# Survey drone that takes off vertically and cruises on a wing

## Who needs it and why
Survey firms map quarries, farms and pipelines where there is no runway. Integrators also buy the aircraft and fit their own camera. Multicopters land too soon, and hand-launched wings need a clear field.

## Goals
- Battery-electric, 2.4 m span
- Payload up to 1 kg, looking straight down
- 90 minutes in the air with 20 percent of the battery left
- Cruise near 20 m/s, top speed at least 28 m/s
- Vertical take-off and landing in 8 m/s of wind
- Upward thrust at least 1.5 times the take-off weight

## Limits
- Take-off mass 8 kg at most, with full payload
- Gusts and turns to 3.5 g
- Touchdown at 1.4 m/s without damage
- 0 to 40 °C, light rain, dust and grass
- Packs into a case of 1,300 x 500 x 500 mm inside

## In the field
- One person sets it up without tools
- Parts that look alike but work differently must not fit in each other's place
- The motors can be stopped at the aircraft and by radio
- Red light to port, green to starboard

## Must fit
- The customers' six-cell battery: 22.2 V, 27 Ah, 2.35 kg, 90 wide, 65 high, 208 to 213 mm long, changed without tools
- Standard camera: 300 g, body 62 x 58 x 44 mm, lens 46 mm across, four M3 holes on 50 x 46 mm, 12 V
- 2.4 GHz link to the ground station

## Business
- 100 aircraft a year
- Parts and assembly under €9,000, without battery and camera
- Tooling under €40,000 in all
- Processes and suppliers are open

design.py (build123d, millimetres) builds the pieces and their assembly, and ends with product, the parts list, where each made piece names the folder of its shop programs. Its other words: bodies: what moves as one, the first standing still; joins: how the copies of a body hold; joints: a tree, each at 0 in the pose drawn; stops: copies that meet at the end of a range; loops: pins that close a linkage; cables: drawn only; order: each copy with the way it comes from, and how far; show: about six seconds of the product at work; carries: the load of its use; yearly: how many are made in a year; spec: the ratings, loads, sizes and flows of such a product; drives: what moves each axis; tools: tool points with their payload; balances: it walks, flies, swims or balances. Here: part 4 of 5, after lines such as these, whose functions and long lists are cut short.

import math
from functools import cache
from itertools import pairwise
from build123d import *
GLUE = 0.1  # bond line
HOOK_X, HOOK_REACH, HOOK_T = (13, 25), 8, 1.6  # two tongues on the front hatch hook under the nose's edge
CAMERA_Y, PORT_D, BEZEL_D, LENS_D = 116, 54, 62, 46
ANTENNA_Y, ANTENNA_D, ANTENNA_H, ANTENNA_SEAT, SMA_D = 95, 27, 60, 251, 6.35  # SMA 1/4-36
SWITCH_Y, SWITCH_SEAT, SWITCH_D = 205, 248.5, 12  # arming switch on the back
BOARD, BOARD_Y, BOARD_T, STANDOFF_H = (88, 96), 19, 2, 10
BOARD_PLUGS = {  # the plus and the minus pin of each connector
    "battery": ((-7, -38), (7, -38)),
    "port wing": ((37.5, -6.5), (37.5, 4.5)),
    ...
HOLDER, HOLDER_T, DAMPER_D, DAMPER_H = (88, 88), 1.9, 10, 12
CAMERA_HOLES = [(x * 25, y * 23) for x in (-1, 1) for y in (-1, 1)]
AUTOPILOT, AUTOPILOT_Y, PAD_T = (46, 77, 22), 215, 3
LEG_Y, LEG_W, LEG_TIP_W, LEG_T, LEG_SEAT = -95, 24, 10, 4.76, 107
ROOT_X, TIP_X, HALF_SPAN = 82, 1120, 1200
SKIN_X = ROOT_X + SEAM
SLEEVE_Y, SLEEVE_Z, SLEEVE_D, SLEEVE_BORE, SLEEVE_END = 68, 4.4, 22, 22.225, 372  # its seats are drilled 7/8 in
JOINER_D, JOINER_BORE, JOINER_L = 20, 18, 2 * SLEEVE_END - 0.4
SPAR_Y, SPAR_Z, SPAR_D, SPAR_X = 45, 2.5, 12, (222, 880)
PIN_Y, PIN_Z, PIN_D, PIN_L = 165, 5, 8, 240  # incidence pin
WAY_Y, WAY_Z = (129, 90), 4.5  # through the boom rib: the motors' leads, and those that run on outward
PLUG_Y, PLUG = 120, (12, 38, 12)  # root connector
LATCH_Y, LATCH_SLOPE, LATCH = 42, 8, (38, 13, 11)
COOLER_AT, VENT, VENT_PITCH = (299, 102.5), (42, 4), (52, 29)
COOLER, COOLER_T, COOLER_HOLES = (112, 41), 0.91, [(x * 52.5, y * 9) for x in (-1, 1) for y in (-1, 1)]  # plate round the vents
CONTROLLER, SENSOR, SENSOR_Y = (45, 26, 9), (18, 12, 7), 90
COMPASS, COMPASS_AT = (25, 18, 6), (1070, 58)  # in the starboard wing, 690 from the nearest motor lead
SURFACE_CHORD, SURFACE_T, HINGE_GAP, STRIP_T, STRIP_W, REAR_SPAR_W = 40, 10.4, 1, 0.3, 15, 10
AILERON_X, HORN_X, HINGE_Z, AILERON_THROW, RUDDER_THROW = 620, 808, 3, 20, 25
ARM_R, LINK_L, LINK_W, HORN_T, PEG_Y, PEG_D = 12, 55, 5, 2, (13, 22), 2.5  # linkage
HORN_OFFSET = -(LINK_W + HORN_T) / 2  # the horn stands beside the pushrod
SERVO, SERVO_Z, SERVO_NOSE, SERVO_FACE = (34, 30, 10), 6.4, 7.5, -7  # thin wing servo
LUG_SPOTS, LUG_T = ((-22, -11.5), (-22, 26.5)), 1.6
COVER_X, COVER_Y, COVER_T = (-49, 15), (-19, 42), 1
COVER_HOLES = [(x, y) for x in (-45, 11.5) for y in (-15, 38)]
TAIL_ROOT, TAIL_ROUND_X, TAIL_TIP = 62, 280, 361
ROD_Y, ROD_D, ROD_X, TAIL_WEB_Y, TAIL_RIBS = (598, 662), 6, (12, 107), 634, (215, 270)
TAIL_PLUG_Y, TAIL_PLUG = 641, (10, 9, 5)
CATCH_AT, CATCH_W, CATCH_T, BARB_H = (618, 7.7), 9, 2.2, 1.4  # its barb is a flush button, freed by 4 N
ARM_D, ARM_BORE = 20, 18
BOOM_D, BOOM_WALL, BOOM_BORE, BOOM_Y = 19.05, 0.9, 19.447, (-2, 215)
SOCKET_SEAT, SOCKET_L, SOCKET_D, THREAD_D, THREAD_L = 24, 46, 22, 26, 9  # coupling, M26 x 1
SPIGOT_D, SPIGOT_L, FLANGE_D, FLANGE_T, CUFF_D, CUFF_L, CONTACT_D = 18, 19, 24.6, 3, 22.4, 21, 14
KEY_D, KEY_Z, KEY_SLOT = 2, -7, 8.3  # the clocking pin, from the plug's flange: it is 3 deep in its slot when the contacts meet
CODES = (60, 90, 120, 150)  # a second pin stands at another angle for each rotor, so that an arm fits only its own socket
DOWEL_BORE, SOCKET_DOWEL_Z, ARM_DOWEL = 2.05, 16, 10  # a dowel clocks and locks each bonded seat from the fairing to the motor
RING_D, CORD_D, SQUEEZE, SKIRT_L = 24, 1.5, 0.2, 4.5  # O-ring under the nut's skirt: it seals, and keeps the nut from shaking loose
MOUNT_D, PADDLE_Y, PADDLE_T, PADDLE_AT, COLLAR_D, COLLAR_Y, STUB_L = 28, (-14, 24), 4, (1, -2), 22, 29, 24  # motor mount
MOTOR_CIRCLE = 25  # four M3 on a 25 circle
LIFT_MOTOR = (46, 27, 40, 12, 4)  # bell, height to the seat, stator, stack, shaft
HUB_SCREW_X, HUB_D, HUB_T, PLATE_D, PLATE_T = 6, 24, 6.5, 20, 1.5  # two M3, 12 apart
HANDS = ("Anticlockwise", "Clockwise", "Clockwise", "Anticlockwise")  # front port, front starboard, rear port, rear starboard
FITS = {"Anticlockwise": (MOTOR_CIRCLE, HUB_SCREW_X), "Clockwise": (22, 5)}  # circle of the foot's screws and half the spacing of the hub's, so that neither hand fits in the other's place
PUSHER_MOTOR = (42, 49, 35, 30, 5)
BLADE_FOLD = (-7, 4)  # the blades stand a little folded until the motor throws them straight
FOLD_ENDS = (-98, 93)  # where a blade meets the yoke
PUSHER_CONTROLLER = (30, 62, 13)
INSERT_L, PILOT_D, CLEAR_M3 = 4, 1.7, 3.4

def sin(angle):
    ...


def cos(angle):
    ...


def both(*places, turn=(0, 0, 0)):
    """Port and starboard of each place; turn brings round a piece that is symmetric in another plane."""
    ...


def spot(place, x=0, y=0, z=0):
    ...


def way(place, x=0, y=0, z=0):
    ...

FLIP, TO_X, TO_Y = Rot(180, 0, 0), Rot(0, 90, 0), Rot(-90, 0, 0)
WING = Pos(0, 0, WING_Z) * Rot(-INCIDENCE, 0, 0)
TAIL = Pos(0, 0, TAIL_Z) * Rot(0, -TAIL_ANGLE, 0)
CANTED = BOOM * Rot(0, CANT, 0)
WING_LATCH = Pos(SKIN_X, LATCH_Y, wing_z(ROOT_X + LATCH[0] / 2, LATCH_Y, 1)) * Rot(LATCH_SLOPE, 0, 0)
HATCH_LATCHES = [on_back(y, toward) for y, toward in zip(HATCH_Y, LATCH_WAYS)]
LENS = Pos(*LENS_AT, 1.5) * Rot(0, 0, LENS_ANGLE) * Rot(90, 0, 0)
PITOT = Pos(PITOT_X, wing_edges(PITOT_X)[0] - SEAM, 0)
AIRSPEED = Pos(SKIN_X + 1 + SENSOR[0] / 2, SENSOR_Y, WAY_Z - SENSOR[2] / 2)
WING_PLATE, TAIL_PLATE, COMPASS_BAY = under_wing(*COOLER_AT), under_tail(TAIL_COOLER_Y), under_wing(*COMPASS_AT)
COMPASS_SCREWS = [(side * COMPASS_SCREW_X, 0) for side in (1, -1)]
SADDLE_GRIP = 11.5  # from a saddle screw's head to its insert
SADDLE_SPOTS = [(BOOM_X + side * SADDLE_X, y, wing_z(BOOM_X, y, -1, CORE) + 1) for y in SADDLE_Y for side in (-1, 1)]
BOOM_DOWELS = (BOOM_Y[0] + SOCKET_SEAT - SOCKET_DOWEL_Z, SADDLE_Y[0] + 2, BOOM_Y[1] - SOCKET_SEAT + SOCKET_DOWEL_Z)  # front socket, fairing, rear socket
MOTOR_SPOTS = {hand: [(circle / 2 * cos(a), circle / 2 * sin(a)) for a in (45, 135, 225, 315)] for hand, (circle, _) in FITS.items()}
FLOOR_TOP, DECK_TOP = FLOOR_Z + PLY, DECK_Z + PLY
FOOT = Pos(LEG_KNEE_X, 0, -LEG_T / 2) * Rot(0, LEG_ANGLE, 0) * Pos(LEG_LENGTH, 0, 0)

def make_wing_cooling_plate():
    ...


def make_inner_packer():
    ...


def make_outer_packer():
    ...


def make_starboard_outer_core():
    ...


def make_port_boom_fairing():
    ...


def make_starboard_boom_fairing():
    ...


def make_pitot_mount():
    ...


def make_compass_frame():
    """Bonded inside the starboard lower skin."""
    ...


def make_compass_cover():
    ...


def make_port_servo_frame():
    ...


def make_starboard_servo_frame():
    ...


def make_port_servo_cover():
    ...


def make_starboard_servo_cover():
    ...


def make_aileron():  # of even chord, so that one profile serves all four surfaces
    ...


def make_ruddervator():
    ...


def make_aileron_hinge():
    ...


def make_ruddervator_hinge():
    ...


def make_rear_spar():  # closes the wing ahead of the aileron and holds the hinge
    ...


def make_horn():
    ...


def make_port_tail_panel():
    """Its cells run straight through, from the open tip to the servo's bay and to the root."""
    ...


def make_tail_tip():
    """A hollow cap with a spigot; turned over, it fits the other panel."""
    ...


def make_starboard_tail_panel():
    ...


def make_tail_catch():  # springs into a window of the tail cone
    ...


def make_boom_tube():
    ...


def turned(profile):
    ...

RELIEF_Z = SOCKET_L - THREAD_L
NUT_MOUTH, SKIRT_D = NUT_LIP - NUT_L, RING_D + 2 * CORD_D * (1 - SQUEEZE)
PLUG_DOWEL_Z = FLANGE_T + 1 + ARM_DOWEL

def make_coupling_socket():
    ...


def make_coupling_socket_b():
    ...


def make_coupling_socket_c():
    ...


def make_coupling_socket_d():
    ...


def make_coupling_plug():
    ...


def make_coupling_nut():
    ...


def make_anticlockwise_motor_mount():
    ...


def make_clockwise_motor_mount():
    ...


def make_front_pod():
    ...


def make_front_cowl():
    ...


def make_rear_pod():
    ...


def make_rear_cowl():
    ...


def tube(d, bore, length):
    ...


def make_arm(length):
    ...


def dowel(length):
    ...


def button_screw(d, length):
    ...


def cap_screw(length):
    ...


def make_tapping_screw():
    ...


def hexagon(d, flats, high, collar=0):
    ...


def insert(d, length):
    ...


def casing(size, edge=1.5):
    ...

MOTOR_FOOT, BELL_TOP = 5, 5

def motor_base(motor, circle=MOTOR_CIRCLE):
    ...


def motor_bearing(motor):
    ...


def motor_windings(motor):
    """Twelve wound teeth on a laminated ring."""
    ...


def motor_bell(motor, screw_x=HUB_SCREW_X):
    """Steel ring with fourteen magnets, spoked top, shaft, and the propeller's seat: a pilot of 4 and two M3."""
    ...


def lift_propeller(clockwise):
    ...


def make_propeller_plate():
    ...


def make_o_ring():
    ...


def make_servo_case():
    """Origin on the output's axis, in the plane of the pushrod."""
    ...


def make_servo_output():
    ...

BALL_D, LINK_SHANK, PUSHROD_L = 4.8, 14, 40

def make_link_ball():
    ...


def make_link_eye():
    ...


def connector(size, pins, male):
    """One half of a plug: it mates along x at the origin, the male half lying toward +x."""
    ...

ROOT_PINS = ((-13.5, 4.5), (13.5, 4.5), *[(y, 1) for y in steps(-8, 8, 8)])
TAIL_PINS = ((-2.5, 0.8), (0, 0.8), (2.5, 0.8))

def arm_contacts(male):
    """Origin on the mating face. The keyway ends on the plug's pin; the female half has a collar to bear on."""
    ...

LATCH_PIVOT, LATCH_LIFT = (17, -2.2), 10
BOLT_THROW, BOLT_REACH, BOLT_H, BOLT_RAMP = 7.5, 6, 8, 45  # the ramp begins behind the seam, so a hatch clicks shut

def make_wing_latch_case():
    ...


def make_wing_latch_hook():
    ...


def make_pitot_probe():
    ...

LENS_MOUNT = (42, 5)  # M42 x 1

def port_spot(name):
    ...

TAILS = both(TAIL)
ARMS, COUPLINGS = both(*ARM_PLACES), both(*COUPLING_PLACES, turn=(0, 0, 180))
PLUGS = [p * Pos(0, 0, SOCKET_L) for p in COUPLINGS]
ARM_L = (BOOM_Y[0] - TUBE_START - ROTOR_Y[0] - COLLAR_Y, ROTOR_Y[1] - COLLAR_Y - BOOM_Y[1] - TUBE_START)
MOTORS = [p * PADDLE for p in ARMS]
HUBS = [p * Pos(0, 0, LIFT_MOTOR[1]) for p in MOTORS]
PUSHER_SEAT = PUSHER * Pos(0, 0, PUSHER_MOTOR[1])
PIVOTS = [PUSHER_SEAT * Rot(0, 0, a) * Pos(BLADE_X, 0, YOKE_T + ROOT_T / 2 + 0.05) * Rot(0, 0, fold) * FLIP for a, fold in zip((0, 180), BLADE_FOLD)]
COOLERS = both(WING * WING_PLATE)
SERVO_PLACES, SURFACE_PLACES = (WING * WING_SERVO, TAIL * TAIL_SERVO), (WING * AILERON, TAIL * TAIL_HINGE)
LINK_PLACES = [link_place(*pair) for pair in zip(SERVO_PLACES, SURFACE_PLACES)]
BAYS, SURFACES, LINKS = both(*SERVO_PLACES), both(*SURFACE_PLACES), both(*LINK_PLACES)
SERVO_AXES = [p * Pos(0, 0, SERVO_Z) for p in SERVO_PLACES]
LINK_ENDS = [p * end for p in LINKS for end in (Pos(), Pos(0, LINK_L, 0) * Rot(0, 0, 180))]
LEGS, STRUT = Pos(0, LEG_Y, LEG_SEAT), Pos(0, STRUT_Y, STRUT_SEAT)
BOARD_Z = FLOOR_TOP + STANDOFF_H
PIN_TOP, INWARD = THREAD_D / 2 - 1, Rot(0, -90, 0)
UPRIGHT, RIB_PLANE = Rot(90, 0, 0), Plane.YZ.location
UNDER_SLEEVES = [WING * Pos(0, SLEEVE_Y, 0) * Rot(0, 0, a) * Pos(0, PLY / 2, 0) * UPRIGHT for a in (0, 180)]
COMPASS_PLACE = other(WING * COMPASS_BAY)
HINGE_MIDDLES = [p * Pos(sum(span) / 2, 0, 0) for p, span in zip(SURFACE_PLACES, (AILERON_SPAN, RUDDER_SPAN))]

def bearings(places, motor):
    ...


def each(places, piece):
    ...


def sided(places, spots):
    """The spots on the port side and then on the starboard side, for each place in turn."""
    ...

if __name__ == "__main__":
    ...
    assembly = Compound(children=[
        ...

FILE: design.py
        WING * make_starboard_outer_core(),  # Starboard outer core-1
        *each(UNDER_SLEEVES, make_inner_packer()),  # Inner packer
        *each(UNDER_SLEEVES, make_outer_packer()),  # Outer packer
        WING * make_compass_frame(),  # Compass frame-1
        COMPASS_PLACE * make_compass_cover(),  # Compass cover-1
        COMPASS_PLACE * Pos(0, 0, COVER_T) * casing(COMPASS),  # Compass-1
        *each([COMPASS_PLACE * Pos(*at) * FLIP for at in COMPASS_SCREWS], make_tapping_screw()),  # Compass screw
        *each(both(WING * Pos(SKIN_X, SLEEVE_Y, SLEEVE_Z) * TO_X), tube(SLEEVE_D, JOINER_D + GLUE, SLEEVE_END - SKIN_X)),  # Wing sleeve
        *each(both(WING * Pos(SPAR_X[0], SPAR_Y, SPAR_Z) * TO_X), tube(SPAR_D, SPAR_D - 2, SPAR_X[1] - SPAR_X[0])),  # Spar
        *each(both(HINGE_MIDDLES[0]), make_rear_spar()),  # Rear spar
        *each(both(WING * Pos(SKIN_X, PLUG_Y, WAY_Z), turn=(0, 0, 180)), connector(PLUG, ROOT_PINS, True)),  # Root plug
        *each(both(WING * WING_LATCH, turn=(0, 0, 180)), make_wing_latch_case()),  # Wing latch case
        *each(both(WING * WING_LATCH, turn=(0, 0, 180)), make_wing_latch_hook()),  # Wing latch hook
        *each(both(WING * WING_LATCH * Pos(LATCH[0] - 4, 0, 1.5 - LATCH[2])), make_tapping_screw()),  # Latch screw
        *each(COOLERS, make_wing_cooling_plate()),  # Wing cooling plate
        *each([p * Pos(*at) * FLIP for p in COOLERS for at in COOLER_HOLES], make_tapping_screw()),  # Wing plate screw
        *each(sided([WING * WING_PLATE], [Pos(side * VENT_PITCH[0] / 2, 0, COOLER_T) for side in (-1, 1)]), casing(CONTROLLER)),  # Lift controller
        WING * make_pitot_mount(),  # Pitot mount-1
        WING * PITOT * UPRIGHT * make_pitot_probe(),  # Pitot probe-1
        WING * AIRSPEED * casing(SENSOR, 1),  # Airspeed sensor-1

        TAIL * make_port_tail_panel(),  # Port tail panel-1
        TAILS[1] * make_starboard_tail_panel(),  # Starboard tail panel-1
        *each(both(TAIL, turn=(0, 180, 0)), make_tail_tip()),  # Tail tip
        *each(sided([TAIL], [Pos(ROD_X[0], y, 0) * TO_X for y in ROD_Y]), tube(ROD_D, ROD_D - 3, ROD_X[1] - ROD_X[0])),  # Tail rod
        *each(both(TAIL * Pos(TAIL_ROOT, *CATCH_AT), turn=(0, 0, 180)), make_tail_catch()),  # Tail catch
        *each(both(TAIL * Pos(TAIL_ROOT, TAIL_PLUG_Y, 0), turn=(0, 0, 180)), connector(TAIL_PLUG, TAIL_PINS, True)),  # Tail plug

        *each(both(SURFACE_PLACES[0], turn=(0, 180, 0)), make_aileron()),  # Aileron
        *each(both(SURFACE_PLACES[1], turn=(0, 180, 0)), make_ruddervator()),  # Ruddervator
        *each(both(HINGE_MIDDLES[0] * Pos(0, 0, -STRIP_T / 2)), make_aileron_hinge()),  # Aileron hinge
        *each(both(HINGE_MIDDLES[1] * Pos(0, 0, -STRIP_T / 2)), make_ruddervator_hinge()),  # Ruddervator hinge
        *each(sided(SURFACE_PLACES, [Pos(HORN_OFFSET, 0, 0)]), make_horn()),  # Horn
        WING * make_port_servo_frame(),  # Port servo frame-1
        WING * make_starboard_servo_frame(),  # Starboard servo frame-1
        *each(both(*SERVO_AXES, turn=(0, 180, 0)), make_servo_case()),  # Servo case
        *each(both(*SERVO_AXES, turn=(0, 0, 180)), make_servo_output()),  # Servo output
        *each(sided(SERVO_AXES, [Pos(*at, -LUG_T / 2) * FLIP for at in LUG_SPOTS]), make_tapping_screw()),  # Servo screw
        *each(LINK_ENDS, make_link_ball()),  # Link ball
        *each(LINK_ENDS, make_link_eye()),  # Link eye
        *each([p * Pos(0, (LINK_L + PUSHROD_L) / 2, 0) * TO_Y for p in LINKS], turned(((0, 0), (0, -PUSHROD_L), (2, -PUSHROD_L), (2, 0)))),  # Pushrod
        *each([p * Pos(0, LINK_SHANK, 0) * TO_Y for p in LINK_ENDS], hexagon(2, 4, 1.6)),  # Lock nut
        *each(sided(LINK_PLACES, [Pos(LINK_W / 2, 0, 0) * TO_X]), cap_screw(8)),  # Arm screw
        *each(sided(LINK_PLACES, [Pos(LINK_W / 2, LINK_L, 0) * TO_X]), cap_screw(10)),  # Horn screw
        *each(sided(LINK_PLACES, [Pos(-LINK_W / 2 - HORN_T, LINK_L, 0) * TO_X * FLIP]), hexagon(2, 4, 1.6, 0.6)),  # Horn nut
        BAYS[0] * make_port_servo_cover(),  # Port wing servo cover-1
        BAYS[1] * make_starboard_servo_cover(),  # Starboard wing servo cover-1
        BAYS[2] * make_port_servo_cover(),  # Port tail servo cover-1
        BAYS[3] * make_starboard_servo_cover(),  # Starboard tail servo cover-1
        *each(sided(SERVO_PLACES, [Pos(*at) * FLIP for at in COVER_HOLES]), make_tapping_screw()),  # Cover screw

        WING * make_port_boom_fairing(),  # Port boom fairing-1
        WING * make_starboard_boom_fairing(),  # Starboard boom fairing-1
        *each(sided([WING], [Pos(*at) * FLIP for at in SADDLE_SPOTS]), insert(3, INSERT_L)),  # Saddle insert
        *each(sided([WING], [Pos(x, y, z - SADDLE_GRIP) * FLIP for x, y, z in SADDLE_SPOTS]), button_screw(3, 16)),  # Saddle screw
        *each(both(CANTED), make_boom_tube()),  # Boom tube
        *each(both(CANTED * Pos(0, BOOM_DOWELS[1], BOOM_D / 2 + 3) * FLIP), dowel(4)),  # Boom dowel
        COUPLINGS[0] * make_coupling_socket(),  # Coupling socket-1
        COUPLINGS[1] * make_coupling_socket_b(),  # Coupling socket B-1
        COUPLINGS[2] * make_coupling_socket_c(),  # Coupling socket C-1
        COUPLINGS[3] * make_coupling_socket_d(),  # Coupling socket D-1
        *each([p * Pos(SOCKET_D / 2, 0, SOCKET_DOWEL_Z) * INWARD for p in COUPLINGS], dowel(5)),  # Socket dowel
        *each([p * Pos(0, 0, RELIEF_Z - 1.5) for p in COUPLINGS], make_o_ring()),  # Coupling seal
        *each([p * Pos(0, 0, -SPIGOT_L - GLUE) for p in PLUGS], arm_contacts(False)),  # Boom contacts
        *each([p * Pos(0, 0, -SPIGOT_L) for p in PLUGS], arm_contacts(True)),  # Arm contacts
        *each(PLUGS, make_coupling_plug()),  # Coupling plug
        *each([p * Pos(PIN_TOP, 0, KEY_Z) * INWARD for p in PLUGS], dowel(6)),  # Clocking pin
        *each([p * Rot(0, 0, code) * Pos(PIN_TOP, 0, KEY_Z) * INWARD for p, code in zip(PLUGS, CODES)], dowel(5)),  # Coding pin
        *each([p * Pos(CUFF_D / 2, 0, PLUG_DOWEL_Z) * INWARD for p in PLUGS] + [p * Pos(0, COLLAR_Y + ARM_DOWEL, ARM_D / 2) * FLIP for p in ARMS], dowel(3)),  # Arm dowel
        *each([p * Pos(0, 0, FLANGE_T) for p in PLUGS], make_coupling_nut()),  # Coupling nut
        *each([p * Pos(0, COLLAR_Y, 0) * TO_Y for p in ARMS[:2]], make_arm(ARM_L[0])),  # Front arm
        *each([p * Pos(0, COLLAR_Y, 0) * TO_Y for p in ARMS[2:]], make_arm(ARM_L[1])),  # Rear arm
        *each(ARMS[::3], make_anticlockwise_motor_mount()),  # Anticlockwise motor mount
        *each(ARMS[1:3], make_clockwise_motor_mount()),  # Clockwise motor mount
        *each(ARMS[:2], make_front_pod()),  # Front pod
        *each(ARMS[:2], make_front_cowl()),  # Front cowl
        *each(ARMS[2:], make_rear_pod()),  # Rear pod
        *each(ARMS[2:], make_rear_cowl()),  # Rear cowl
        *each([p * Pos(*at, -PADDLE_T) * FLIP for p, hand in zip(MOTORS, HANDS) for at in MOTOR_SPOTS[hand]], button_screw(3, 8)),  # Motor screw
        *each([p * Rot(0, 0, 45) for p in MOTORS[::3]], motor_base(LIFT_MOTOR)),  # Anticlockwise motor base
        *each([p * Rot(0, 0, 45) for p in MOTORS[1:3]], motor_base(LIFT_MOTOR, FITS["Clockwise"][0])),  # Clockwise motor base
        *each(MOTORS[::3], motor_windings(LIFT_MOTOR)),  # Anticlockwise motor windings
        *each(MOTORS[1:3], motor_windings(LIFT_MOTOR)),  # Clockwise motor windings
        *each(bearings(MOTORS[::3], LIFT_MOTOR), motor_bearing(LIFT_MOTOR)),  # Anticlockwise motor bearing
        *each(bearings(MOTORS[1:3], LIFT_MOTOR), motor_bearing(LIFT_MOTOR)),  # Clockwise motor bearing
        *each(MOTORS[::3], motor_bell(LIFT_MOTOR)),  # Anticlockwise motor bell
        *each(MOTORS[1:3], motor_bell(LIFT_MOTOR, FITS["Clockwise"][1])),  # Clockwise motor bell
        *each(HUBS[::3], lift_propeller(False)),  # Anticlockwise propeller
        *each(HUBS[1:3], lift_propeller(True)),  # Clockwise propeller
        *each([p * Pos(0, 0, HUB_T) * Rot(0, 0, 90 if hand == "Clockwise" else 0) for p, hand in zip(HUBS, HANDS)], make_propeller_plate()),  # Propeller plate
        *each([p * Pos(side * FITS[hand][1], 0, HUB_T + PLATE_T) for p, hand in zip(HUBS, HANDS) for side in (1, -1)], button_screw(3, 12)),  # Propeller screw
    ])


# ---------------------------------------------------------------- Product

WHITE, BLACK, GUNMETAL = "#e4e4e6 paint", "black plastic", "#4a4b4f anodised"
ALLOY = "aluminium 6061-T6"
SIDES = ("Port", "Starboard")
ROTORS = ("front port rotor", "front starboard rotor", "rear port rotor", "rear starboard rotor")
CONTROLS = ("port aileron", "starboard aileron", "port ruddervator", "starboard ruddervator")
SURFACE_COPIES = ("Aileron-1", "Aileron-2", "Ruddervator-1", "Ruddervator-2")
STRIP_COPIES = ("Aileron hinge-1", "Aileron hinge-2", "Ruddervator hinge-1", "Ruddervator hinge-2")
COVER_COPIES = [f"{side} {where} servo cover-1" for where in ("wing", "tail") for side in SIDES]
PROPELLERS = ("Anticlockwise propeller-1", "Clockwise propeller-1", "Clockwise propeller-2", "Anticlockwise propeller-2")
SOCKETS = ("Coupling socket", "Coupling socket B", "Coupling socket C", "Coupling socket D")
SIDE_FRAMES = [[f"{side} {bay} frame" for side in SIDES] for bay in ("front", "middle", "rear")]


def run(name, count, group=0):
    """The names of the group-th run of so many copies."""
    return [f"{name}-{group * count + k + 1}" for k in range(count)]


def handed(name, k):
    """The copy, on the k-th rotor, of a piece that comes in two hands."""
    return f"{HANDS[k]} {name}-{k // 2 + 1}"


def made(material, finish, *names, **more):
    return {name: {"folder": name.lower().replace(" ", "_"), "material": material, "finish": finish, **more} for name in names}


def unit(sold_as, material, finish, grams, **more):
    return {"bought": sold_as, "material": material, "finish": finish, "grams": grams, **more}


def carbon(d, bore, length, finish="black", work=""):
    return unit(f"carbon fibre tube {d:g} x {bore:g}, cut to {length:.0f}{work}", "carbon fibre", finish, round(math.pi / 4 * (d * d - bore * bore) * length * 0.00155, 1))


def thread(male, d, pitch, start, end):
    return {"male": male, "d": d, "pitch": pitch, "from": start, "to": end}


def tapped(spots, first, last):
    return [thread(False, 3, 0.5, (x, y, first), (x, y, last)) for x, y in spots]


def foot_threads(circle):
    return tapped([(circle / 2 * cos(a), circle / 2 * sin(a)) for a in range(0, 360, 90)], 0, MOTOR_FOOT)


def hub_threads(motor, screw_x):
    return tapped([(screw_x, 0), (-screw_x, 0)], motor[1], motor[1] - BELL_TOP)


LIFT_UNITS = {hand: f"brushless outrunner motor 4012, 480 KV, 22.2 V 40 A 880 W, shaft 4, foot tapped on a {circle} circle, hub screws {2 * x} apart" for hand, (circle, x) in FITS.items()}
PUSHER_UNIT = "brushless outrunner motor 3530, 420 KV, 22.2 V 42 A 900 W, shaft 5, with Hall sensor"
FOLDING_UNIT = "folding propeller 13 x 11 with yoke and friction pivots on spring washers, 4 pilot, 12 screw spacing"
SERVO_UNIT = "thin wing servo 30 x 10 x 34, metal gears, ball bearings, 7.4 V 1.5 A, 0.9 N m, with tapped arm"
CAMERA_UNIT = "mapping camera 24 MP with 25 mm lens, 12 V 5 W"
ROOT_UNIT, TAIL_UNIT, ARM_UNIT = "blind-mate connector, 2 x 90 A and 9 signal pins", "blind-mate servo connector, 3 pins", "round contact insert 14 with keyway, 3 x 45 A floating contacts"

pieces = {
    **made("PC", WHITE, "Lower shell", "Upper shell", *[f"{side} {face} skin" for side in SIDES for face in ("upper", "lower")]),
    **made("PA12", WHITE, "Centre section", "Tail cone", "Front hatch", "Rear hatch", "Payload hatch", "Compass cover", "Tail tip", "Front pod", "Front cowl", "Rear pod", "Rear cowl"),
    **made("PA12", WHITE, *[f"{side} {name}" for side in SIDES for name in ("wing tip", "boom fairing", "tail panel")]),
    **made("PA12", "grey plastic", "Leg mount", "Payload frame", "Battery stop", "Nose gutter", "Rear gutter", "Pitot mount", "Compass frame", "Horn", "Tail catch", *sum(SIDE_FRAMES, []), *[f"{side} {name}" for side in SIDES for name in ("root rib", "boom rib", "servo frame")]),
    **made("PA12", BLACK, "Inlet duct", "Camera bezel", "Tail strut"),
    **{f"{side} {where} servo cover": {"folder": f"{side.lower()}_servo_cover", "material": "PA12", "finish": finish} for side in SIDES for where, finish in (("wing", WHITE), ("tail", "#55565a paint"))},
    **made("PETG", "clear", "Port lens", "Starboard lens"),
    **made("plywood", "plywood", "Nose bulkhead", "Front bulkhead", "Rear bulkhead", "Deck bulkhead", "Floor", "Deck", "Inner rib", "Inner packer", "Outer packer"),
    **made("ASA", "#e4e4e6 plastic", "Aileron", "Ruddervator"),
    **made("fabric", "#d8d2b0 fabric", "Aileron hinge", "Ruddervator hinge", flexible=True),  # aramid tape
    **made("foam", "white foam", "Rear spar", *[f"{side} {part} core" for side in SIDES for part in ("inner", "outer")]),
    **made("foam", "dark grey foam", "Damping pad", "Battery buffer"),
    **made("rubber EPDM", "black rubber", "Foot", "Leg cushion"),
    **made("aluminium 5052-H32", "black anodised", "Payload holder", "Firewall"),
    **made("aluminium 5052-H32", WHITE, "Wing cooling plate"),
    **made("aluminium 5052-H32", "#8e9094 anodised", "Tail cooling plate"),
    **made("aluminium 7075-T6", "black anodised", "Leg bow"),  # the autopilot sets 8 kg down at 0.5 m/s: 140 N a foot, 160 MPa
    **made("aluminium 7075-T6", "aluminium", "Leg plate", threads=[thread(False, 4, 0.7, (0, 0, 0), (0, 0, LEG_T))]),
    **made(ALLOY, "aluminium", "Boom tube", "Anticlockwise motor mount", "Clockwise motor mount"),
    **made(ALLOY, GUNMETAL, "Coupling plug"),
    **made(ALLOY, GUNMETAL, *SOCKETS, threads=[thread(True, THREAD_D, 1, (0, 0, SOCKET_L), (0, 0, RELIEF_Z))]),
    **made(ALLOY, GUNMETAL, "Coupling nut", threads=[thread(False, THREAD_D, 1, (0, 0, NUT_MOUTH + SKIRT_L), (0, 0, -FLANGE_T))]),
    **made("FR4", "green", "Power board"),
    "Centre sleeve": carbon(SLEEVE_D, JOINER_D + GLUE, 2 * ROOT_X),
    "Wing sleeve": carbon(SLEEVE_D, JOINER_D + GLUE, SLEEVE_END - SKIN_X, work=", filament-wound at 45 degrees for torsion"),
    "Wing joiner": carbon(JOINER_D, JOINER_BORE, JOINER_L),
    "Incidence pin": carbon(PIN_D, PIN_D - 2, PIN_L),
    "Spar": carbon(SPAR_D, SPAR_D - 2, SPAR_X[1] - SPAR_X[0]),
    "Tail rod": carbon(ROD_D, ROD_D - 3, ROD_X[1] - ROD_X[0]),
    "Front arm": carbon(ARM_D, ARM_BORE, ARM_L[0], WHITE, " and drilled"),
    "Rear arm": carbon(ARM_D, ARM_BORE, ARM_L[1], WHITE, " and drilled"),
    **{f"{hand} motor base": unit(LIFT_UNITS[hand], "aluminium 7075", "aluminium", 19, threads=foot_threads(circle)) for hand, (circle, _) in FITS.items()},
    **{f"{hand} motor windings": unit(sold_as, "copper on silicon steel", "copper", 68) for hand, sold_as in LIFT_UNITS.items()},
    **{f"{hand} motor bearing": unit(sold_as, "bearing steel", "steel", 1) for hand, sold_as in LIFT_UNITS.items()},
    **{f"{hand} motor bell": unit(LIFT_UNITS[hand], "aluminium and steel", "aluminium", 61, threads=hub_threads(LIFT_MOTOR, x)) for hand, (_, x) in FITS.items()},
    "Pusher motor base": unit(PUSHER_UNIT, "aluminium 7075", "black anodised", 23, threads=foot_threads(MOTOR_CIRCLE)),
    "Pusher motor windings": unit(PUSHER_UNIT, "copper on silicon steel", "copper", 126),
    "Pusher motor bearing": unit(PUSHER_UNIT, "bearing steel", "steel", 2),
    "Pusher motor bell": unit(PUSHER_UNIT, "aluminium and steel", GUNMETAL, 92, threads=hub_threads(PUSHER_MOTOR, HUB_SCREW_X)),
    **{f"{hand} propeller": unit(f"propeller 14 x 7, {hand.lower()}, 4 pilot, {2 * x} screw spacing", "carbon fibre", BLACK, 22) for hand, (_, x) in FITS.items()},
    "Propeller plate": unit("propeller clamp plate 20, 12 and, crosswise, 10 screw spacing", "aluminium 7075", "black anodised", 1.2),
    "Pusher yoke": unit(FOLDING_UNIT, "aluminium 7075", "aluminium", 10),
    "Pusher blade": unit(FOLDING_UNIT, "carbon fibre", BLACK, 10),
    "Lift controller": unit("brushless motor controller 50 A, 22.2 V, with input capacitors and heat spreader", "aluminium and FR4", "black anodised", 26),
    "Pusher controller": unit("brushless motor controller 60 A, 22.2 V, with input capacitors, heat sink, current limit set to 42 A, active braking and propeller parking", "aluminium and FR4", "black anodised", 55),
    "Servo case": unit(SERVO_UNIT, "aluminium", "#8c1c28 anodised", 23),
    "Servo output": unit(SERVO_UNIT, "aluminium and steel", "red anodised", 2, threads=[thread(False, 2, 0.4, (-LINK_W / 2, 0, -ARM_R), (-LINK_W / 2 - 3, 0, -ARM_R))]),
    "Link ball": unit("ball link M2, ball 4.8", "brass", "brass", 0.3),
    "Link eye": unit("ball link M2, ball 4.8", "PA6", BLACK, 0.3, threads=[thread(False, 2, 0.4, (0, LINK_SHANK, 0), (0, 6, 0))]),
    "Battery": unit("lithium battery 6S 22.2 V 27 Ah, 270 A, with fuse, protection, thermistor and balance lead", "lithium cells", "#30343c plastic", 2350),
    "Battery strap": unit("hook-and-loop battery strap 20 x 400", "fabric", "black fabric", 8, flexible=True),
    "Battery socket": unit("anti-spark connector QS9-S, 160 A, 300 A for 20 s, male with flange", "copper in PA6", BLACK, 24),
    "Battery plug": unit("anti-spark connector QS9-S, 160 A, 300 A for 20 s, female", "copper in PA6", BLACK, 24),
    "Wing socket": unit("connector XT90, 45 A, 90 A peak, female for boards", "brass in PA6", "yellow plastic", 8),
    "Wing plug": unit("connector XT90, 45 A, 90 A peak, male", "brass in PA6", "yellow plastic", 7),
    "Root socket": unit(ROOT_UNIT + ", socket", "PBT-GF30", BLACK, 9),
    "Root plug": unit(ROOT_UNIT + ", plug", "PBT-GF30", BLACK, 9),
    "Tail socket": unit(TAIL_UNIT + ", socket", "PBT-GF30", BLACK, 0.7),
    "Tail plug": unit(TAIL_UNIT + ", plug", "PBT-GF30", BLACK, 0.7),
    "Boom contacts": unit(ARM_UNIT + ", socket", "PBT-GF30", "yellow plastic", 2.5),
    "Arm contacts": unit(ARM_UNIT + ", plug", "PBT-GF30", "yellow plastic", 2.5),
    "Autopilot": unit("autopilot with triple inertial sensors, barometer and compass, 5 V 2.5 W", "aluminium and FR4", GUNMETAL, 100),
    "Satellite receiver": unit("dual-band RTK satellite receiver, 5 V 1 W", "aluminium and FR4", "aluminium", 30),
    "Radio": unit("2.4 GHz data radio with two antenna sockets for diversity, 5 V 3 W", "aluminium and FR4", BLACK, 42),
    "Radio antenna": unit("2.4 GHz dipole antenna 5 x 46 with adhesive foot and coaxial lead", "ABS", BLACK, 2),
    "Compass": unit("three-axis compass, CAN, 5 V 0.1 W", "FR4", BLACK, 4),
    "Arming switch": unit("latching push switch 12, changeover, gold contacts, sealed, 36 V 2 A", "PA6", "red plastic", 3, threads=[thread(True, SWITCH_D, 0.75, (0, 0, -12), (0, 0, 0))]),
    "Switch nut": unit("panel nut M12 x 0.75", "brass", "nickel", 1, threads=[thread(False, SWITCH_D, 0.75, (0, 0, 0), (0, 0, 2))]),
    "Airspeed sensor": unit("differential pressure airspeed sensor, 5 V", "FR4", BLACK, 3),
    "Pitot probe": unit("pitot-static probe 5 x 46", "aluminium", "black anodised", 3),
    **{f"{side} light": unit(f"{colour} LED position light 4, with resistor, 5 V 0.1 W", "epoxy", colour + " plastic", 0.3) for side, colour in zip(SIDES, ("red", "green"))},
    "Antenna": unit("helix satellite antenna 27 x 60, SMA", "ABS", BLACK, 19, threads=[thread(False, SMA_D, 0.706, (0, 0, 2.5), (0, 0, 9))]),
    "Antenna socket": unit("SMA bulkhead socket", "brass", "gold", 4, threads=[thread(True, SMA_D, 0.706, (0, 0, 12), (0, 0, 0))]),
    "Antenna nut": unit("SMA nut 1/4-36", "brass", "gold", 0.4, threads=[thread(False, SMA_D, 0.706, (0, 0, 0), (0, 0, 2))]),
    "Camera body": unit(CAMERA_UNIT, "aluminium", BLACK, 190, threads=tapped(CAMERA_HOLES, 0, 6) + [thread(False, LENS_MOUNT[0], 1, (0, 0, 0), (0, 0, LENS_MOUNT[1] + 2))]),
    "Camera lens": unit(CAMERA_UNIT, "aluminium", "aluminium", 108, threads=[thread(True, LENS_MOUNT[0], 1, (0, 0, LENS_MOUNT[1]), (0, 0, 0))]),
    "Camera glass": unit(CAMERA_UNIT, "glass", "#10141c plastic", 2.5),
    "Damper": unit("vibration mount 10 x 12, M3 stud and M3 hole", "steel and elastomer", "black rubber", 2.5, threads=[thread(True, 3, 0.5, (0, 0, -INSERT_L), (0, 0, 0))] + tapped([(0, 0)], DAMPER_H, DAMPER_H - 5)),
    "Standoff": unit("hexagon standoff M3 x 10, tapped through", "aluminium", "aluminium", 0.5, threads=tapped([(0, 0)], 0, STANDOFF_H)),
    "Leg spacer": unit("aluminium round spacer M4 x 10, plain, outside 8", "aluminium", "aluminium", 1),
    "Wing latch case": unit("flush sprung hook latch 38 x 13", "aluminium", GUNMETAL, 8),
    "Wing latch hook": unit("flush sprung hook latch 38 x 13", "aluminium", "black anodised", 3),
    "Hatch latch case": unit("sprung slide latch for hatches 40 x 15, throw 7.5", "PA6", "#55565a plastic", 2),
    "Hatch latch bolt": unit("sprung slide latch for hatches 40 x 15, throw 7.5", "PA6", BLACK, 0.8),
    # The screws of motors, propellers, legs, saddles and linkages go in with thread-locking compound
    **{name: {"bought": size} for size, names in {
        "ISO7380 M3x6": ("Board screw", "Damper screw", "Camera screw", "Hatch screw", "Socket screw"),
        "ISO7380 M3x8": ("Standoff screw", "Strut screw", "Firewall screw", "Pusher screw", "Motor screw", "Yoke screw"),
        "ISO7380 M3x12": ("Propeller screw",),
        "ISO7380 M3x16": ("Saddle screw",),
        "ISO7380 M4x12": ("Wing screw",),
        "ISO7380 M4x20": ("Leg screw",),
        "ISO4762 M2x8": ("Arm screw",),
        "ISO4762 M2x10": ("Horn screw",),
        "ISO4032 M2": ("Lock nut",),
        "ISO10511 M2": ("Horn nut",),
        "ROD M2x40": ("Pushrod",),
        "TAPPING 2.2x6.5": ("Latch screw", "Servo screw", "Cover screw", "Wing plate screw", "Tail plate screw", "Compass screw"),
        "INSERT M3x4": ("Strut insert", "Firewall insert", "Saddle insert", "Hatch insert", "Damper insert", "Socket insert"),
        "INSERT M4x8": ("Wing insert",),
        "ISO2338 2x3": ("Arm dowel",),
        "ISO2338 2x4": ("Boom dowel",),
        "ISO2338 2x5": ("Coding pin", "Socket dowel"),
        "ISO2338 2x6": ("Clocking pin",),
        "ORING 24x1.5": ("Coupling seal",),
    }.items() for name in names},
}


def joined(how, host, *guests):
    return [[guest, host, how] for guest in guests]


FRAMES = ("Nose bulkhead-1", "Front bulkhead-1", "Rear bulkhead-1", "Deck bulkhead-1")
# "glue" is also the double-sided tape under radio, antennas, receiver, autopilot and sensors, which peel off for exchange
# The controllers are bonded to their plates with heat-conducting epoxy. The lift rotors run for two minutes at each end of a flight:
# 12 W into a plate's 62 J/K is 23 K, and the cruise cools it again.
# "press" is also the melting-in of the brass inserts, and the grip of a plug; "tie" the closing of a hook-and-loop strap
# Latches, root connectors and the incidence pin are bonded with their mates in place, which sets them.
# A bead of adhesive backs the seam of the wing's leading edge and is not drawn
joins = [
    *joined("glue", "Lower shell-1", "Upper shell-1", "Tail cone-1", "Leg mount-1", "Inlet duct-1", "Payload frame-1", *FRAMES),
    *joined("glue", "Upper shell-1", "Tail cone-1", "Nose gutter-1", "Rear gutter-1", *FRAMES),
    *joined("glue", "Payload hatch-1", "Camera bezel-1"),
    *joined("press", "Payload hatch-1", *run("Damper insert", 4)),
    *joined("press", "Payload frame-1", *run("Hatch insert", 4)),
    *joined("glue", "Battery stop-1", "Floor-1", *run("Battery buffer", 2), *[name + "-1" for name in SIDE_FRAMES[0]]),
    *joined("press", "Battery stop-1", *run("Socket insert", 2)),
    *[join for k, pair in enumerate(SIDE_FRAMES) for name in pair for join in joined("glue", name + "-1", "Lower shell-1", "Upper shell-1", *FRAMES[k:k + 2])],
    *[[f"Wing insert-{k + 1}", SIDE_FRAMES[1][k % 2] + "-1", "press"] for k in range(4)],
    *joined("glue", "Centre section-1", "Centre sleeve-1", "Incidence pin-1", *run("Root socket", 2)),
    *joined("glue", "Floor-1", *FRAMES[:2], "Leg mount-1", "Payload frame-1"),
    *joined("solder", "Power board-1", *run("Wing socket", 2)),
    *[[f"Wing plug-{k}", f"Wing socket-{k}", "press"] for k in (1, 2)],
    *joined("glue", "Deck-1", *FRAMES[2:], "Damping pad-1", "Satellite receiver-1", "Radio antenna-2"),
    *joined("glue", "Inlet duct-1", "Radio antenna-1"),
    *joined("glue", FRAMES[0], "Radio-1"),
    *joined("glue", "Damping pad-1", "Autopilot-1"),
    *joined("glue", "Tail cooling plate-1", "Pusher controller-1"),
    *joined("glue", "Tail cone-1", *run("Tail socket", 2)),
    *joined("press", "Tail cone-1", "Strut insert-1", *run("Firewall insert", 4)),
    *joined("glue", "Leg mount-1", *run("Leg cushion", 4)),
    *[[f"Leg plate-{k}", f"Leg cushion-{k}", "glue"] for k in (1, 2)],
    *joined("glue", "Leg bow-1", *run("Foot", 2)),
    *joined("glue", "Front hatch-1", *run("Hatch latch case", 2)),
    *joined("glue", "Rear hatch-1", *run("Hatch latch case", 2, 1)),
    *joined("tie", "Battery-1", *run("Battery strap", 2)),
    *joined("tie", "Floor-1", *run("Battery strap", 2)),
    *joined("press", "Battery socket-1", "Battery plug-1"),
    *joined("glue", "Pitot mount-1", "Port upper skin-1", "Port lower skin-1", "Pitot probe-1"),
    *joined("glue", "Port root rib-1", "Airspeed sensor-1"),
    *joined("glue", "Starboard lower skin-1", "Compass frame-1"),
    *joined("glue", "Compass cover-1", "Compass-1"),
]
for k, side in enumerate(SIDES, 1):
    ribs, cores = [f"{side} root rib-1", f"{side} boom rib-1", f"Inner rib-{k}"], [f"{side} inner core-1", f"{side} outer core-1"]
    packers = [f"Inner packer-{k}", f"Outer packer-{k}"]
    inside = [*ribs, *cores, f"{side} servo frame-1", f"{side} wing tip-1", f"Rear spar-{k}"]
    joins += [
        *joined("glue", f"{side} upper skin-1", f"{side} lower skin-1", *inside),
        *joined("glue", f"{side} lower skin-1", *inside, *packers),
        *joined("glue", f"Wing sleeve-{k}", *ribs, cores[0], *packers),
        *joined("glue", f"Spar-{k}", *ribs[1:], *cores),
        *joined("glue", f"{side} root rib-1", f"Root plug-{k}"),
        *joined("glue", f"Wing cooling plate-{k}", *run("Lift controller", 2, k - 1)),
        *joined("press", f"{side} boom rib-1", *run("Saddle insert", 4, k - 1)),
        *joined("glue", f"{side} wing tip-1", f"{side} lens-1", f"{side} light-1"),
        *joined("glue", f"Boom tube-{k}", f"{side} boom fairing-1", f"Boom dowel-{k}", *[name + "-1" for name in SOCKETS[k - 1::2]]),
        *joined("glue", f"{side} tail panel-1", *run("Tail rod", 2, k - 1), f"Tail tip-{k}", f"Tail catch-{k}", f"Tail plug-{k}", f"Ruddervator hinge-{k}"),
        *joined("snap", "Tail cone-1", f"Tail catch-{k}"),
        *joined("glue", f"Rear spar-{k}", f"Aileron hinge-{k}", cores[1]),
    ]
ARM_PARTS = [[f"{end} {name}-{k}" for name in ("arm", "pod", "cowl")] for end in ("Front", "Rear") for k in (1, 2)]
for k, (arm, pod, cowl) in enumerate(ARM_PARTS, 1):
    joins += [
        *joined("glue", arm, f"Coupling plug-{k}", handed("motor mount", k - 1), pod, cowl, f"Arm dowel-{k}", f"Arm dowel-{k + 4}"),
        *joined("glue", pod, cowl, handed("motor mount", k - 1)),
        *joined("glue", SOCKETS[k - 1] + "-1", f"Boom contacts-{k}", f"Socket dowel-{k}"),
        *joined("glue", f"Coupling plug-{k}", f"Arm contacts-{k}"),
        *joined("press", f"Coupling plug-{k}", f"Clocking pin-{k}", f"Coding pin-{k}"),
        *joined("glue", SURFACE_COPIES[k - 1], f"Horn-{k}", STRIP_COPIES[k - 1]),
    ]

bodies, joints, loops, stops, drives = {"frame": []}, [], [], [], []


def hinge(name, place, axis, on="frame", **more):
    joints.append({"name": name, "type": "hinge", "on": on, "moves": name, "at": spot(place), "axis": way(place, *axis), **more})


# 480 and 420 KV give 0.020 and 0.023 N m an ampere: 0.79 and 0.95 N m at the motors' 40 and 42 A.
# A lift rotor gives 19.6 N at 6,150 rpm and 0.37 N m, and 33 N at 8,000 rpm and 0.62 N m: together 1.7 times 8 kg.
# The pusher meets the drag of 21 m/s at 5,700 rpm and 0.29 N m, and of 32 m/s at 8,500 rpm and 0.6 N m (26 A). Its 33 N take 32 A standing and
# 40 A at 10 m/s, which is all that 22.2 V can drive through it; on a fresh pack its controller holds it to 42 A.
# A blade that points down clears the floor by only 3, so the pusher never turns under 3 m of height, and is run up on a stand: the controller
# brakes it and holds its yoke level by the Hall sensor, and the pivots' friction (20 N mm against a blade's 6) keeps the blades level, 150 off the ground.
for k, name in enumerate(ROTORS):
    bodies[name] = [handed("motor bell", k), PROPELLERS[k], f"Propeller plate-{k + 1}", *run("Propeller screw", 2, k)]
    hinge(name, HUBS[k], (0, 0, 1))
    drives.append({"joint": name, "by": [handed("motor base", k), handed("motor bell", k)], "rated": 0.45, "peak": 0.79, "speed": 48000, "brake": False})
bodies["pusher"] = ["Pusher motor bell-1", "Pusher yoke-1", *run("Yoke screw", 2)]
hinge("pusher", PUSHER_SEAT, (0, 0, -1))
FOLDS = ("port pusher blade", "starboard pusher blade")
for name, place, fold, copy in zip(FOLDS, PIVOTS, BLADE_FOLD, run("Pusher blade", 2)):
    bodies[name], ends = [copy], sorted(fold - end for end in FOLD_ENDS)
    hinge(name, place, (0, 0, 1), on="pusher", range=ends, holds_by=["Pusher yoke-1", copy])
    stops += [{"joint": name, "at": at, "between": ["Pusher yoke-1", copy]} for at in ends]
drives.append({"joint": "pusher", "by": ["Pusher motor base-1", "Pusher motor bell-1"], "rated": 0.6, "peak": 0.95, "speed": 51000, "brake": False})
for k, name in enumerate(CONTROLS):
    throw, arm, link = (AILERON_THROW, RUDDER_THROW)[k // 2], name + " servo", name + " pushrod"
    bodies[name] = [SURFACE_COPIES[k], f"Horn-{k + 1}", f"Horn screw-{k + 1}", f"Horn nut-{k + 1}", f"Link ball-{2 * k + 2}"]
    bodies[arm] = [f"Servo output-{k + 1}", f"Arm screw-{k + 1}", f"Link ball-{2 * k + 1}"]
    bodies[link] = [f"Pushrod-{k + 1}", *run("Link eye", 2, k), *run("Lock nut", 2, k)]
    hinge(name, SURFACES[k], (1, 0, 0), range=[-throw, throw], flexes=STRIP_COPIES[k])
    hinge(arm, BAYS[k] * Pos(0, 0, SERVO_Z), (1, 0, 0))
    hinge(link, LINKS[k], (1, 0, 0), on=arm)
    loops.append({"between": [link, name], "at": spot(LINKS[k], 0, LINK_L, 0), "axis": way(LINKS[k], 1)})
    drives.append({"joint": name, "by": [f"Servo case-{k + 1}", f"Servo output-{k + 1}"], "rated": 0.5, "peak": 0.8, "speed": 400, "brake": False})
for k, place in enumerate(both(WING * WING_LATCH, turn=(0, 0, 180)), 1):
    name, pair = f"{SIDES[k - 1].lower()} wing latch", [f"Wing latch case-{k}", f"Wing latch hook-{k}"]
    bodies[name] = pair[1:]
    hinge(name, place * Pos(LATCH_PIVOT[0], 0, LATCH_PIVOT[1]), (0, 1, 0), range=[0, LATCH_LIFT], holds_by=pair)
    stops += [{"joint": name, "at": at, "between": pair} for at in (0, LATCH_LIFT)]

for k, place in enumerate(HATCH_LATCHES, 1):
    name, pair = f"hatch latch {k}", [f"Hatch latch case-{k}", f"Hatch latch bolt-{k}"]
    bodies[name] = pair[1:]
    joints.append({"name": name, "type": "slide", "on": "frame", "moves": name, "at": spot(place, 0, -10, -3), "axis": way(place, 0, -1, 0), "range": [0, BOLT_THROW], "holds_by": pair})
    stops += [{"joint": name, "at": at, "between": pair} for at in (0, BOLT_THROW)]


# ---------------------------------------------------------------- Order of assembly

def put(copies, place=None, direction=(0, 0, 1), travel=40, **more):
    """A step of the order; the direction is in the place's own axes."""
    return {"put": [copies] if isinstance(copies, str) else list(copies), "from": way(place or Pos(), *direction), "travel": travel, **more}


def group(name, *steps_, **how):
    """What is built aside, and the step that brings it in."""
    return [{"group": name, "steps": list(steps_)}, put("@" + name, **how)]


ABOVE, BELOW, AHEAD, AFT = (0, 0, 1), (0, 0, -1), (0, -1, 0), (0, 1, 0)


def control_steps(k):
    """Surface, servo, linkage and cover of one control."""
    n, out = k + 1, ((1, 0, 0), (-1, 0, 0))[k % 2]
    back = (-out[0], 0, 0)
    return [
        *group(CONTROLS[k], put(SURFACE_COPIES[k]), put(f"Horn-{n}", SURFACES[k], BELOW, 20), put(STRIP_COPIES[k], SURFACES[k], AHEAD, 12), place=SURFACES[k], direction=AFT, travel=60),
        put([f"Servo case-{n}", f"Servo output-{n}"], BAYS[k], BELOW, 25),
        put(run("Servo screw", 2, k), BAYS[k], BELOW, 20),
        *group(CONTROLS[k] + " linkage", put(f"Pushrod-{n}"), put(f"Lock nut-{2 * n - 1}", LINKS[k], AHEAD, 12), put(f"Lock nut-{2 * n}", LINKS[k], AFT, 12), put([f"Link eye-{2 * n - 1}", f"Link ball-{2 * n - 1}"], LINKS[k], AHEAD, 10), put([f"Link eye-{2 * n}", f"Link ball-{2 * n}"], LINKS[k], AFT, 10), place=LINKS[k], direction=BELOW, travel=20),
        put([f"Arm screw-{n}", f"Horn screw-{n}"], LINKS[k], out, 11),
        put(f"Horn nut-{n}", LINKS[k], back, 6),
        put(COVER_COPIES[k], BAYS[k], BELOW, 25),
        put(run("Cover screw", 4, k), BAYS[k], BELOW, 15),
    ]


def wing_steps(k):
    side, n, out, back = SIDES[k], k + 1, ((1, 0, 0), (-1, 0, 0))[k], ((-1, 0, 0), (1, 0, 0))[k]
    sockets = [step for c in (k, k + 2) for step in (put(SOCKETS[c] + "-1", COUPLINGS[c], ABOVE, 35), put(f"Socket dowel-{c + 1}", COUPLINGS[c], (1, 0, 0), 20), put(f"Boom contacts-{c + 1}", COUPLINGS[c], ABOVE, 40))]
    compass = [*group("compass", put("Compass cover-1"), put("Compass-1", COMPASS_PLACE), place=COMPASS_PLACE, direction=BELOW, travel=20), put(run("Compass screw", 2), COMPASS_PLACE, BELOW, 15)]
    return group(
        f"{side} wing",
        put(f"{side} boom rib-1"),
        put(run("Saddle insert", 4, k), WING, BELOW, 15),
        put(f"Wing sleeve-{n}", WING, back, 140),
        put(f"Spar-{n}", WING, out, 200),
        put(f"Inner rib-{n}", WING, back, 160),
        put(f"{side} root rib-1", WING, back, 60),
        put(f"Root plug-{n}", WING, back, 20),
        put([f"{side} inner core-1", f"{side} outer core-1"], WING),
        put(f"{side} upper skin-1", WING),
        put([f"Rear spar-{n}", f"Inner packer-{n}", f"Outer packer-{n}"], WING, BELOW),
        put([f"{side} servo frame-1", "Pitot mount-1" if k == 0 else "Compass frame-1"], WING, BELOW),
        put(f"{side} lower skin-1", WING, BELOW),
        *([put("Pitot probe-1", WING, AHEAD, 25), put("Airspeed sensor-1", WING, back, 25)] if k == 0 else compass),
        *group(f"{side} controllers", put(f"Wing cooling plate-{n}"), put(run("Lift controller", 2, k), COOLERS[k]), place=COOLERS[k], direction=BELOW, travel=25),
        put(run("Wing plate screw", 4, k), COOLERS[k], BELOW, 15),
        *control_steps(k),
        put(f"{side} wing tip-1", WING, out, 20),
        put(f"{side} light-1", both(WING * LENS)[k], ABOVE, 12),
        put(f"{side} lens-1", both(WING * LENS)[k], ABOVE, 12),
        *group(f"{side} boom", put(f"{side} boom fairing-1"), put(f"Boom tube-{n}", None, AHEAD, 230), put(f"Boom dowel-{n}", both(CANTED)[k], ABOVE, 15), *sockets, place=WING, direction=BELOW),
        put(run("Saddle screw", 4, k), WING, BELOW, 30),
        place=WING, direction=out, travel=SLEEVE_END - ROOT_X + 10,
    ) + [put([f"Wing latch case-{n}", f"Wing latch hook-{n}"], WING * WING_LATCH, ABOVE, 20), put(f"Latch screw-{n}", WING * WING_LATCH, ABOVE, 20)]


def tail_steps(k):
    n, out, back = k + 1, ((1, 0, 0), (-1, 0, 0))[k], ((-1, 0, 0), (1, 0, 0))[k]
    return group(f"{SIDES[k]} tail", put(f"{SIDES[k]} tail panel-1"), put(f"Tail tip-{n}", TAILS[k], out, 15), put([*run("Tail rod", 2, k), f"Tail catch-{n}", f"Tail plug-{n}"], TAILS[k], back, 50), *control_steps(k + 2), place=TAILS[k], direction=out, travel=60)


def arm_steps(k):
    n, (arm, pod, cowl) = k + 1, ARM_PARTS[k]
    return [
        put(f"Coupling seal-{n}", PLUGS[k], ABOVE, 15),
        *group(
            ROTORS[k] + " arm",
            put(f"Coupling plug-{n}"),
            put(f"Clocking pin-{n}", PLUGS[k], (1, 0, 0), 10),
            put(f"Coding pin-{n}", PLUGS[k] * Rot(0, 0, CODES[k]), (1, 0, 0), 10),
            put(f"Arm contacts-{n}", PLUGS[k], BELOW, 20),
            put(f"Coupling nut-{n}", PLUGS[k], ABOVE, 45),
            put(arm, PLUGS[k], ABOVE, 30),
            put(handed("motor mount", k), ARMS[k], AHEAD, 30),
            put([f"Arm dowel-{n}", f"Arm dowel-{n + 4}"], ARMS[k], ABOVE, 10),
            put(pod, ARMS[k], BELOW, 25),
            put(cowl, ARMS[k], ABOVE, 25),
            put([handed("motor base", k), handed("motor windings", k), *run(HANDS[k] + " motor bearing", 2, k // 2), handed("motor bell", k)], MOTORS[k]),
            put(run("Motor screw", 4, k), MOTORS[k], BELOW, 20),
            put(PROPELLERS[k], MOTORS[k]),
            put(f"Propeller plate-{n}", MOTORS[k]),
            put(run("Propeller screw", 2, k), MOTORS[k]),
            place=PLUGS[k], travel=35,
        ),
    ]


def hatch_steps(k, name):
    way_in = lambda place: [way(place, 0, -10.3, 0), way(place, 0, 0, 15)]
    hooked = {"put": [name + "-1"], "turn": {"at": spot(HATCH_LATCHES[0]), "axis": [1, 0, 0], "angle": 4}, "path": [[0, HOOK_REACH, 4.3], [0, 0, 80]]}
    return [put(name + "-1", travel=80) if k else hooked, *[{"put": [f"Hatch latch case-{i + 1}", f"Hatch latch bolt-{i + 1}"], "path": way_in(HATCH_LATCHES[i])} for i in (2 * k, 2 * k + 1)]]


order = [
    put("Lower shell-1"),
    put(["Inlet duct-1", *FRAMES], travel=120),
    *group("leg mount", put("Leg mount-1"), put(run("Leg cushion", 2), travel=20), put(run("Leg plate", 2), travel=20), travel=60),
    *group("payload frame", put("Payload frame-1"), put(run("Hatch insert", 4), None, BELOW, 15), travel=60),
    *group("floor", put("Floor-1"), put(run("Standoff", 6)), put(run("Standoff screw", 6), None, BELOW, 15), travel=120),
    *group("battery stop", put("Battery stop-1"), put(run("Socket insert", 2), travel=15), put(run("Battery buffer", 2), None, AHEAD, 15), travel=80),
    put([name + "-1" for pair in SIDE_FRAMES for name in pair], travel=100),
    put(run("Wing insert", 4), travel=15),
    put(["Radio-1", "Radio antenna-1"], travel=60),
    put("Deck-1", travel=100),
    *group("power board", put("Power board-1"), put(run("Wing socket", 2)), travel=100),
    put(run("Board screw", 6)),
    put("Battery socket-1"),
    put(run("Socket screw", 2)),
    *group(
        "tail cone",
        put("Tail cone-1"),
        put(run("Firewall insert", 4), None, AFT, 50),
        put("Strut insert-1", None, BELOW, 15),
        put("Tail socket-1", TAILS[0], (1, 0, 0), 15),
        put("Tail socket-2", TAILS[1], (-1, 0, 0), 15),
        travel=80,
    ),
    put(["Damping pad-1", "Satellite receiver-1", "Radio antenna-2"], travel=80),
    put("Autopilot-1", travel=80),
    *group("upper shell", put("Upper shell-1"), put(["Nose gutter-1", "Rear gutter-1"], None, BELOW, 70), travel=120),
    *group("pusher controller", put("Tail cooling plate-1"), put("Pusher controller-1", TAIL_PLATE), place=TAIL_PLATE, direction=BELOW),
    put(run("Tail plate screw", 2), TAIL_PLATE, BELOW, 15),
    *group(
        "centre section",
        put("Centre section-1"),
        put(["Centre sleeve-1", "Incidence pin-1"], WING, (1, 0, 0), 220),
        put("Root socket-1", WING, (1, 0, 0), 20),
        put("Root socket-2", WING, (-1, 0, 0), 20),
        put("Antenna socket-1", None, BELOW, 60),
        put(["Antenna nut-1", "Arming switch-1"]),
        put("Switch nut-1", None, BELOW, 20),
        travel=60,
    ),
    put(run("Wing screw", 4), travel=50),
    put("Antenna-1"),
    {"put": run("Wing plug", 2), "path": [[0, 0, 8], [0, CAMERA_Y - BOARD_Y, 0], [0, 0, -90]]},
    *group(
        "payload",
        put("Payload hatch-1"),
        put("Camera bezel-1", None, BELOW, 15),
        put(run("Damper insert", 4), travel=15),
        put(run("Damper", 4), travel=15),
        *group("camera", put("Payload holder-1"), put(["Camera body-1", "Camera lens-1", "Camera glass-1"]), put(run("Camera screw", 4), None, BELOW)),
        put(run("Damper screw", 4)),
        direction=BELOW, travel=85,
    ),
    put(run("Hatch screw", 4), None, BELOW, 15),
    put(run("Leg cushion", 2, 1), None, BELOW, 15),
    put(run("Leg spacer", 2), None, BELOW, 15),
    *group("legs", put("Leg bow-1"), *[put(f"Foot-{k + 1}", place, (1, 0, 0), 15) for k, place in enumerate(both(LEGS * FOOT, turn=(0, 0, 180)))], direction=BELOW),
    put(run("Leg screw", 2), None, BELOW, 20),
    put("Tail strut-1", None, BELOW, 25),
    put("Strut screw-1", None, BELOW, 15),
    *group("pusher", put("Firewall-1"), put(["Pusher motor base-1", "Pusher motor windings-1", *run("Pusher motor bearing", 2), "Pusher motor bell-1"], None, AFT), put(run("Pusher screw", 4), None, AHEAD, 15), direction=AFT, travel=50),
    put(run("Firewall screw", 4), None, AFT, 50),
    *tail_steps(0),
    *tail_steps(1),
    put("Wing joiner-1", WING, (1, 0, 0), 480),
    *wing_steps(0),
    *wing_steps(1),
    *[step for k in range(4) for step in arm_steps(k)],
    put(["Pusher yoke-1", *run("Pusher blade", 2)], None, AFT, 30),
    put(run("Yoke screw", 2), None, AFT, 30),
    put("Battery-1", travel=130),
    {"put": run("Battery strap", 2), "in_place": "tied"},
    {"put": ["Battery plug-1"], "path": [[0, -8, 0], [0, 0, 70]]},
    *hatch_steps(0, "Front hatch"),
    *hatch_steps(1, "Rear hatch"),
]


# ---------------------------------------------------------------- Harness
# Supply rails, all from the battery (6S, 22.2 V, 270 A) through its QS9 plug (160 A, 300 A for 20 s), 8 AWG and the shunts of the power board:
#   22.2 V  switched by the arming switch through the board's six transistors; 55 A in the hover, 130 A at full lift, 172 A with the pusher in a
#           transition, 202 A with all five motors at their peak. An XT90 and 10 AWG to each root connector (28 A in the hover, 80 A at most),
#           14 AWG on to each lift controller (50 A), which feeds its motor (40 A) through the boom and the arm's contacts;
#           an XT60 and a twisted pair of 14 AWG to the pusher's controller (60 A, limited to the motor's 42), drawn side by side
#   7.4 V   5 A, 6 A peak, fused: the autopilot's servo rail; the aileron servos through the root connectors, the tail servos through the tail's
#   5 V     3 A, fused: autopilot; from its sockets the satellite receiver, radio, compass, airspeed sensor and position lights
#   12 V    2 A, fused: camera, which the autopilot triggers
# The autopilot gives each controller and servo its pulses, reads the battery's current and voltage from the board, and steers by the compass in the wing.
# The lift motors are sensorless, and no motor has a holding brake. The arming switch cuts the supply of all five controllers, whatever the autopilot
# does; the radio's stop command takes their pulses off; the battery's plug, under the front hatch, cuts everything. Once armed, the board holds
# itself on: the switch's off contact must close to cut the motors, so a fretted contact, a broken lead or a loose plug cannot stop them in flight.
# The board arms only after it has read that contact closed, and then open as the on contact closes. The autopilot stops the motors at every touchdown.
# The centre section's leads are plugged after it is screwed down: at the board through the payload's hatch, at the autopilot and receiver through the rear one.
# Each lead of a motor, controller or servo has a plug in line behind its cover, and a braided sleeve where it passes metal; neither is drawn
RED_WIRE, BLACK_WIRE, SIGNAL = "red rubber", "black rubber", "grey plastic"
PHASES, SERVO_LEAD = (RED_WIRE, "yellow rubber", BLACK_WIRE), (BLACK_WIRE, RED_WIRE, "white plastic")
cables = []


def lay(d, finish, *points, leaves=None, arrives=None, hands=(1,)):
    """A cable through the points, on the port side (1), the starboard side (-1) or both."""
    points = [Vector(p) for p in points]
    runs = [b - a for a, b in zip(points, points[1:])]
    ways = [Vector(leaves or runs[0]), *[a.normalized() * b.length + b.normalized() * a.length for a, b in zip(runs, runs[1:])], Vector(arrives or runs[-1])]
    for hand in hands:
        listed = lambda v, digits: [round(hand * v.X, digits), round(v.Y, digits), round(v.Z, digits)]
        cables.append({"d": d, "finish": finish, "through": [["frame", listed(p, 1), listed(w.normalized(), 2)] for p, w in zip(points, ways)]})


def loom(d, finishes, pitch, first, *points, fan=None, **how):
    """Three cores side by side, pitch apart; fan is their pitch at the first point."""
    for k, finish in enumerate(finishes, -1):
        lay(d, finish, Vector(first) + Vector(fan or pitch) * k, *[Vector(p) + Vector(pitch) * k for p in points], **how)


def within(place, *points):
    return [spot(place, *p) for p in points]


def pad(plug, pole):
    """A pin of one of the board's connectors; pole 0.5 is the connector's middle."""
    (x0, y0), (x1, y1) = BOARD_PLUGS[plug]
    return Vector(x0 + (x1 - x0) * pole, BOARD_Y + y0 + (y1 - y0) * pole, BOARD_Z + BOARD_T)


def port(name):
    """The floor of one of the autopilot's sockets."""
    x, y = port_spot(name)
    return Vector(x, AUTOPILOT_Y + y, DECK_TOP + PAD_T + AUTOPILOT[2] - 12)


def on_controller(k, x, y):
    """A point on top of the inner (0) or the outer (1) lift controller."""
    return spot(WING_PLATE, (k - 0.5) * VENT_PITCH[0] + x, y, COOLER_T + CONTROLLER[2])


def pusher_controller(x, end):
    return spot(TAIL_PLATE, x, end * PUSHER_CONTROLLER[1] / 2, PUSHER_CONTROLLER[2] - 2)


BOTH, OUTBOARD = (1, -1), (1, 0, 0)
SOCKET_X, PLUG_X = ROOT_X - PLUG[0], SKIN_X + PLUG[0]
SERVO_END = (SERVO_FACE - SERVO[0], 12, SERVO_Z + 1)
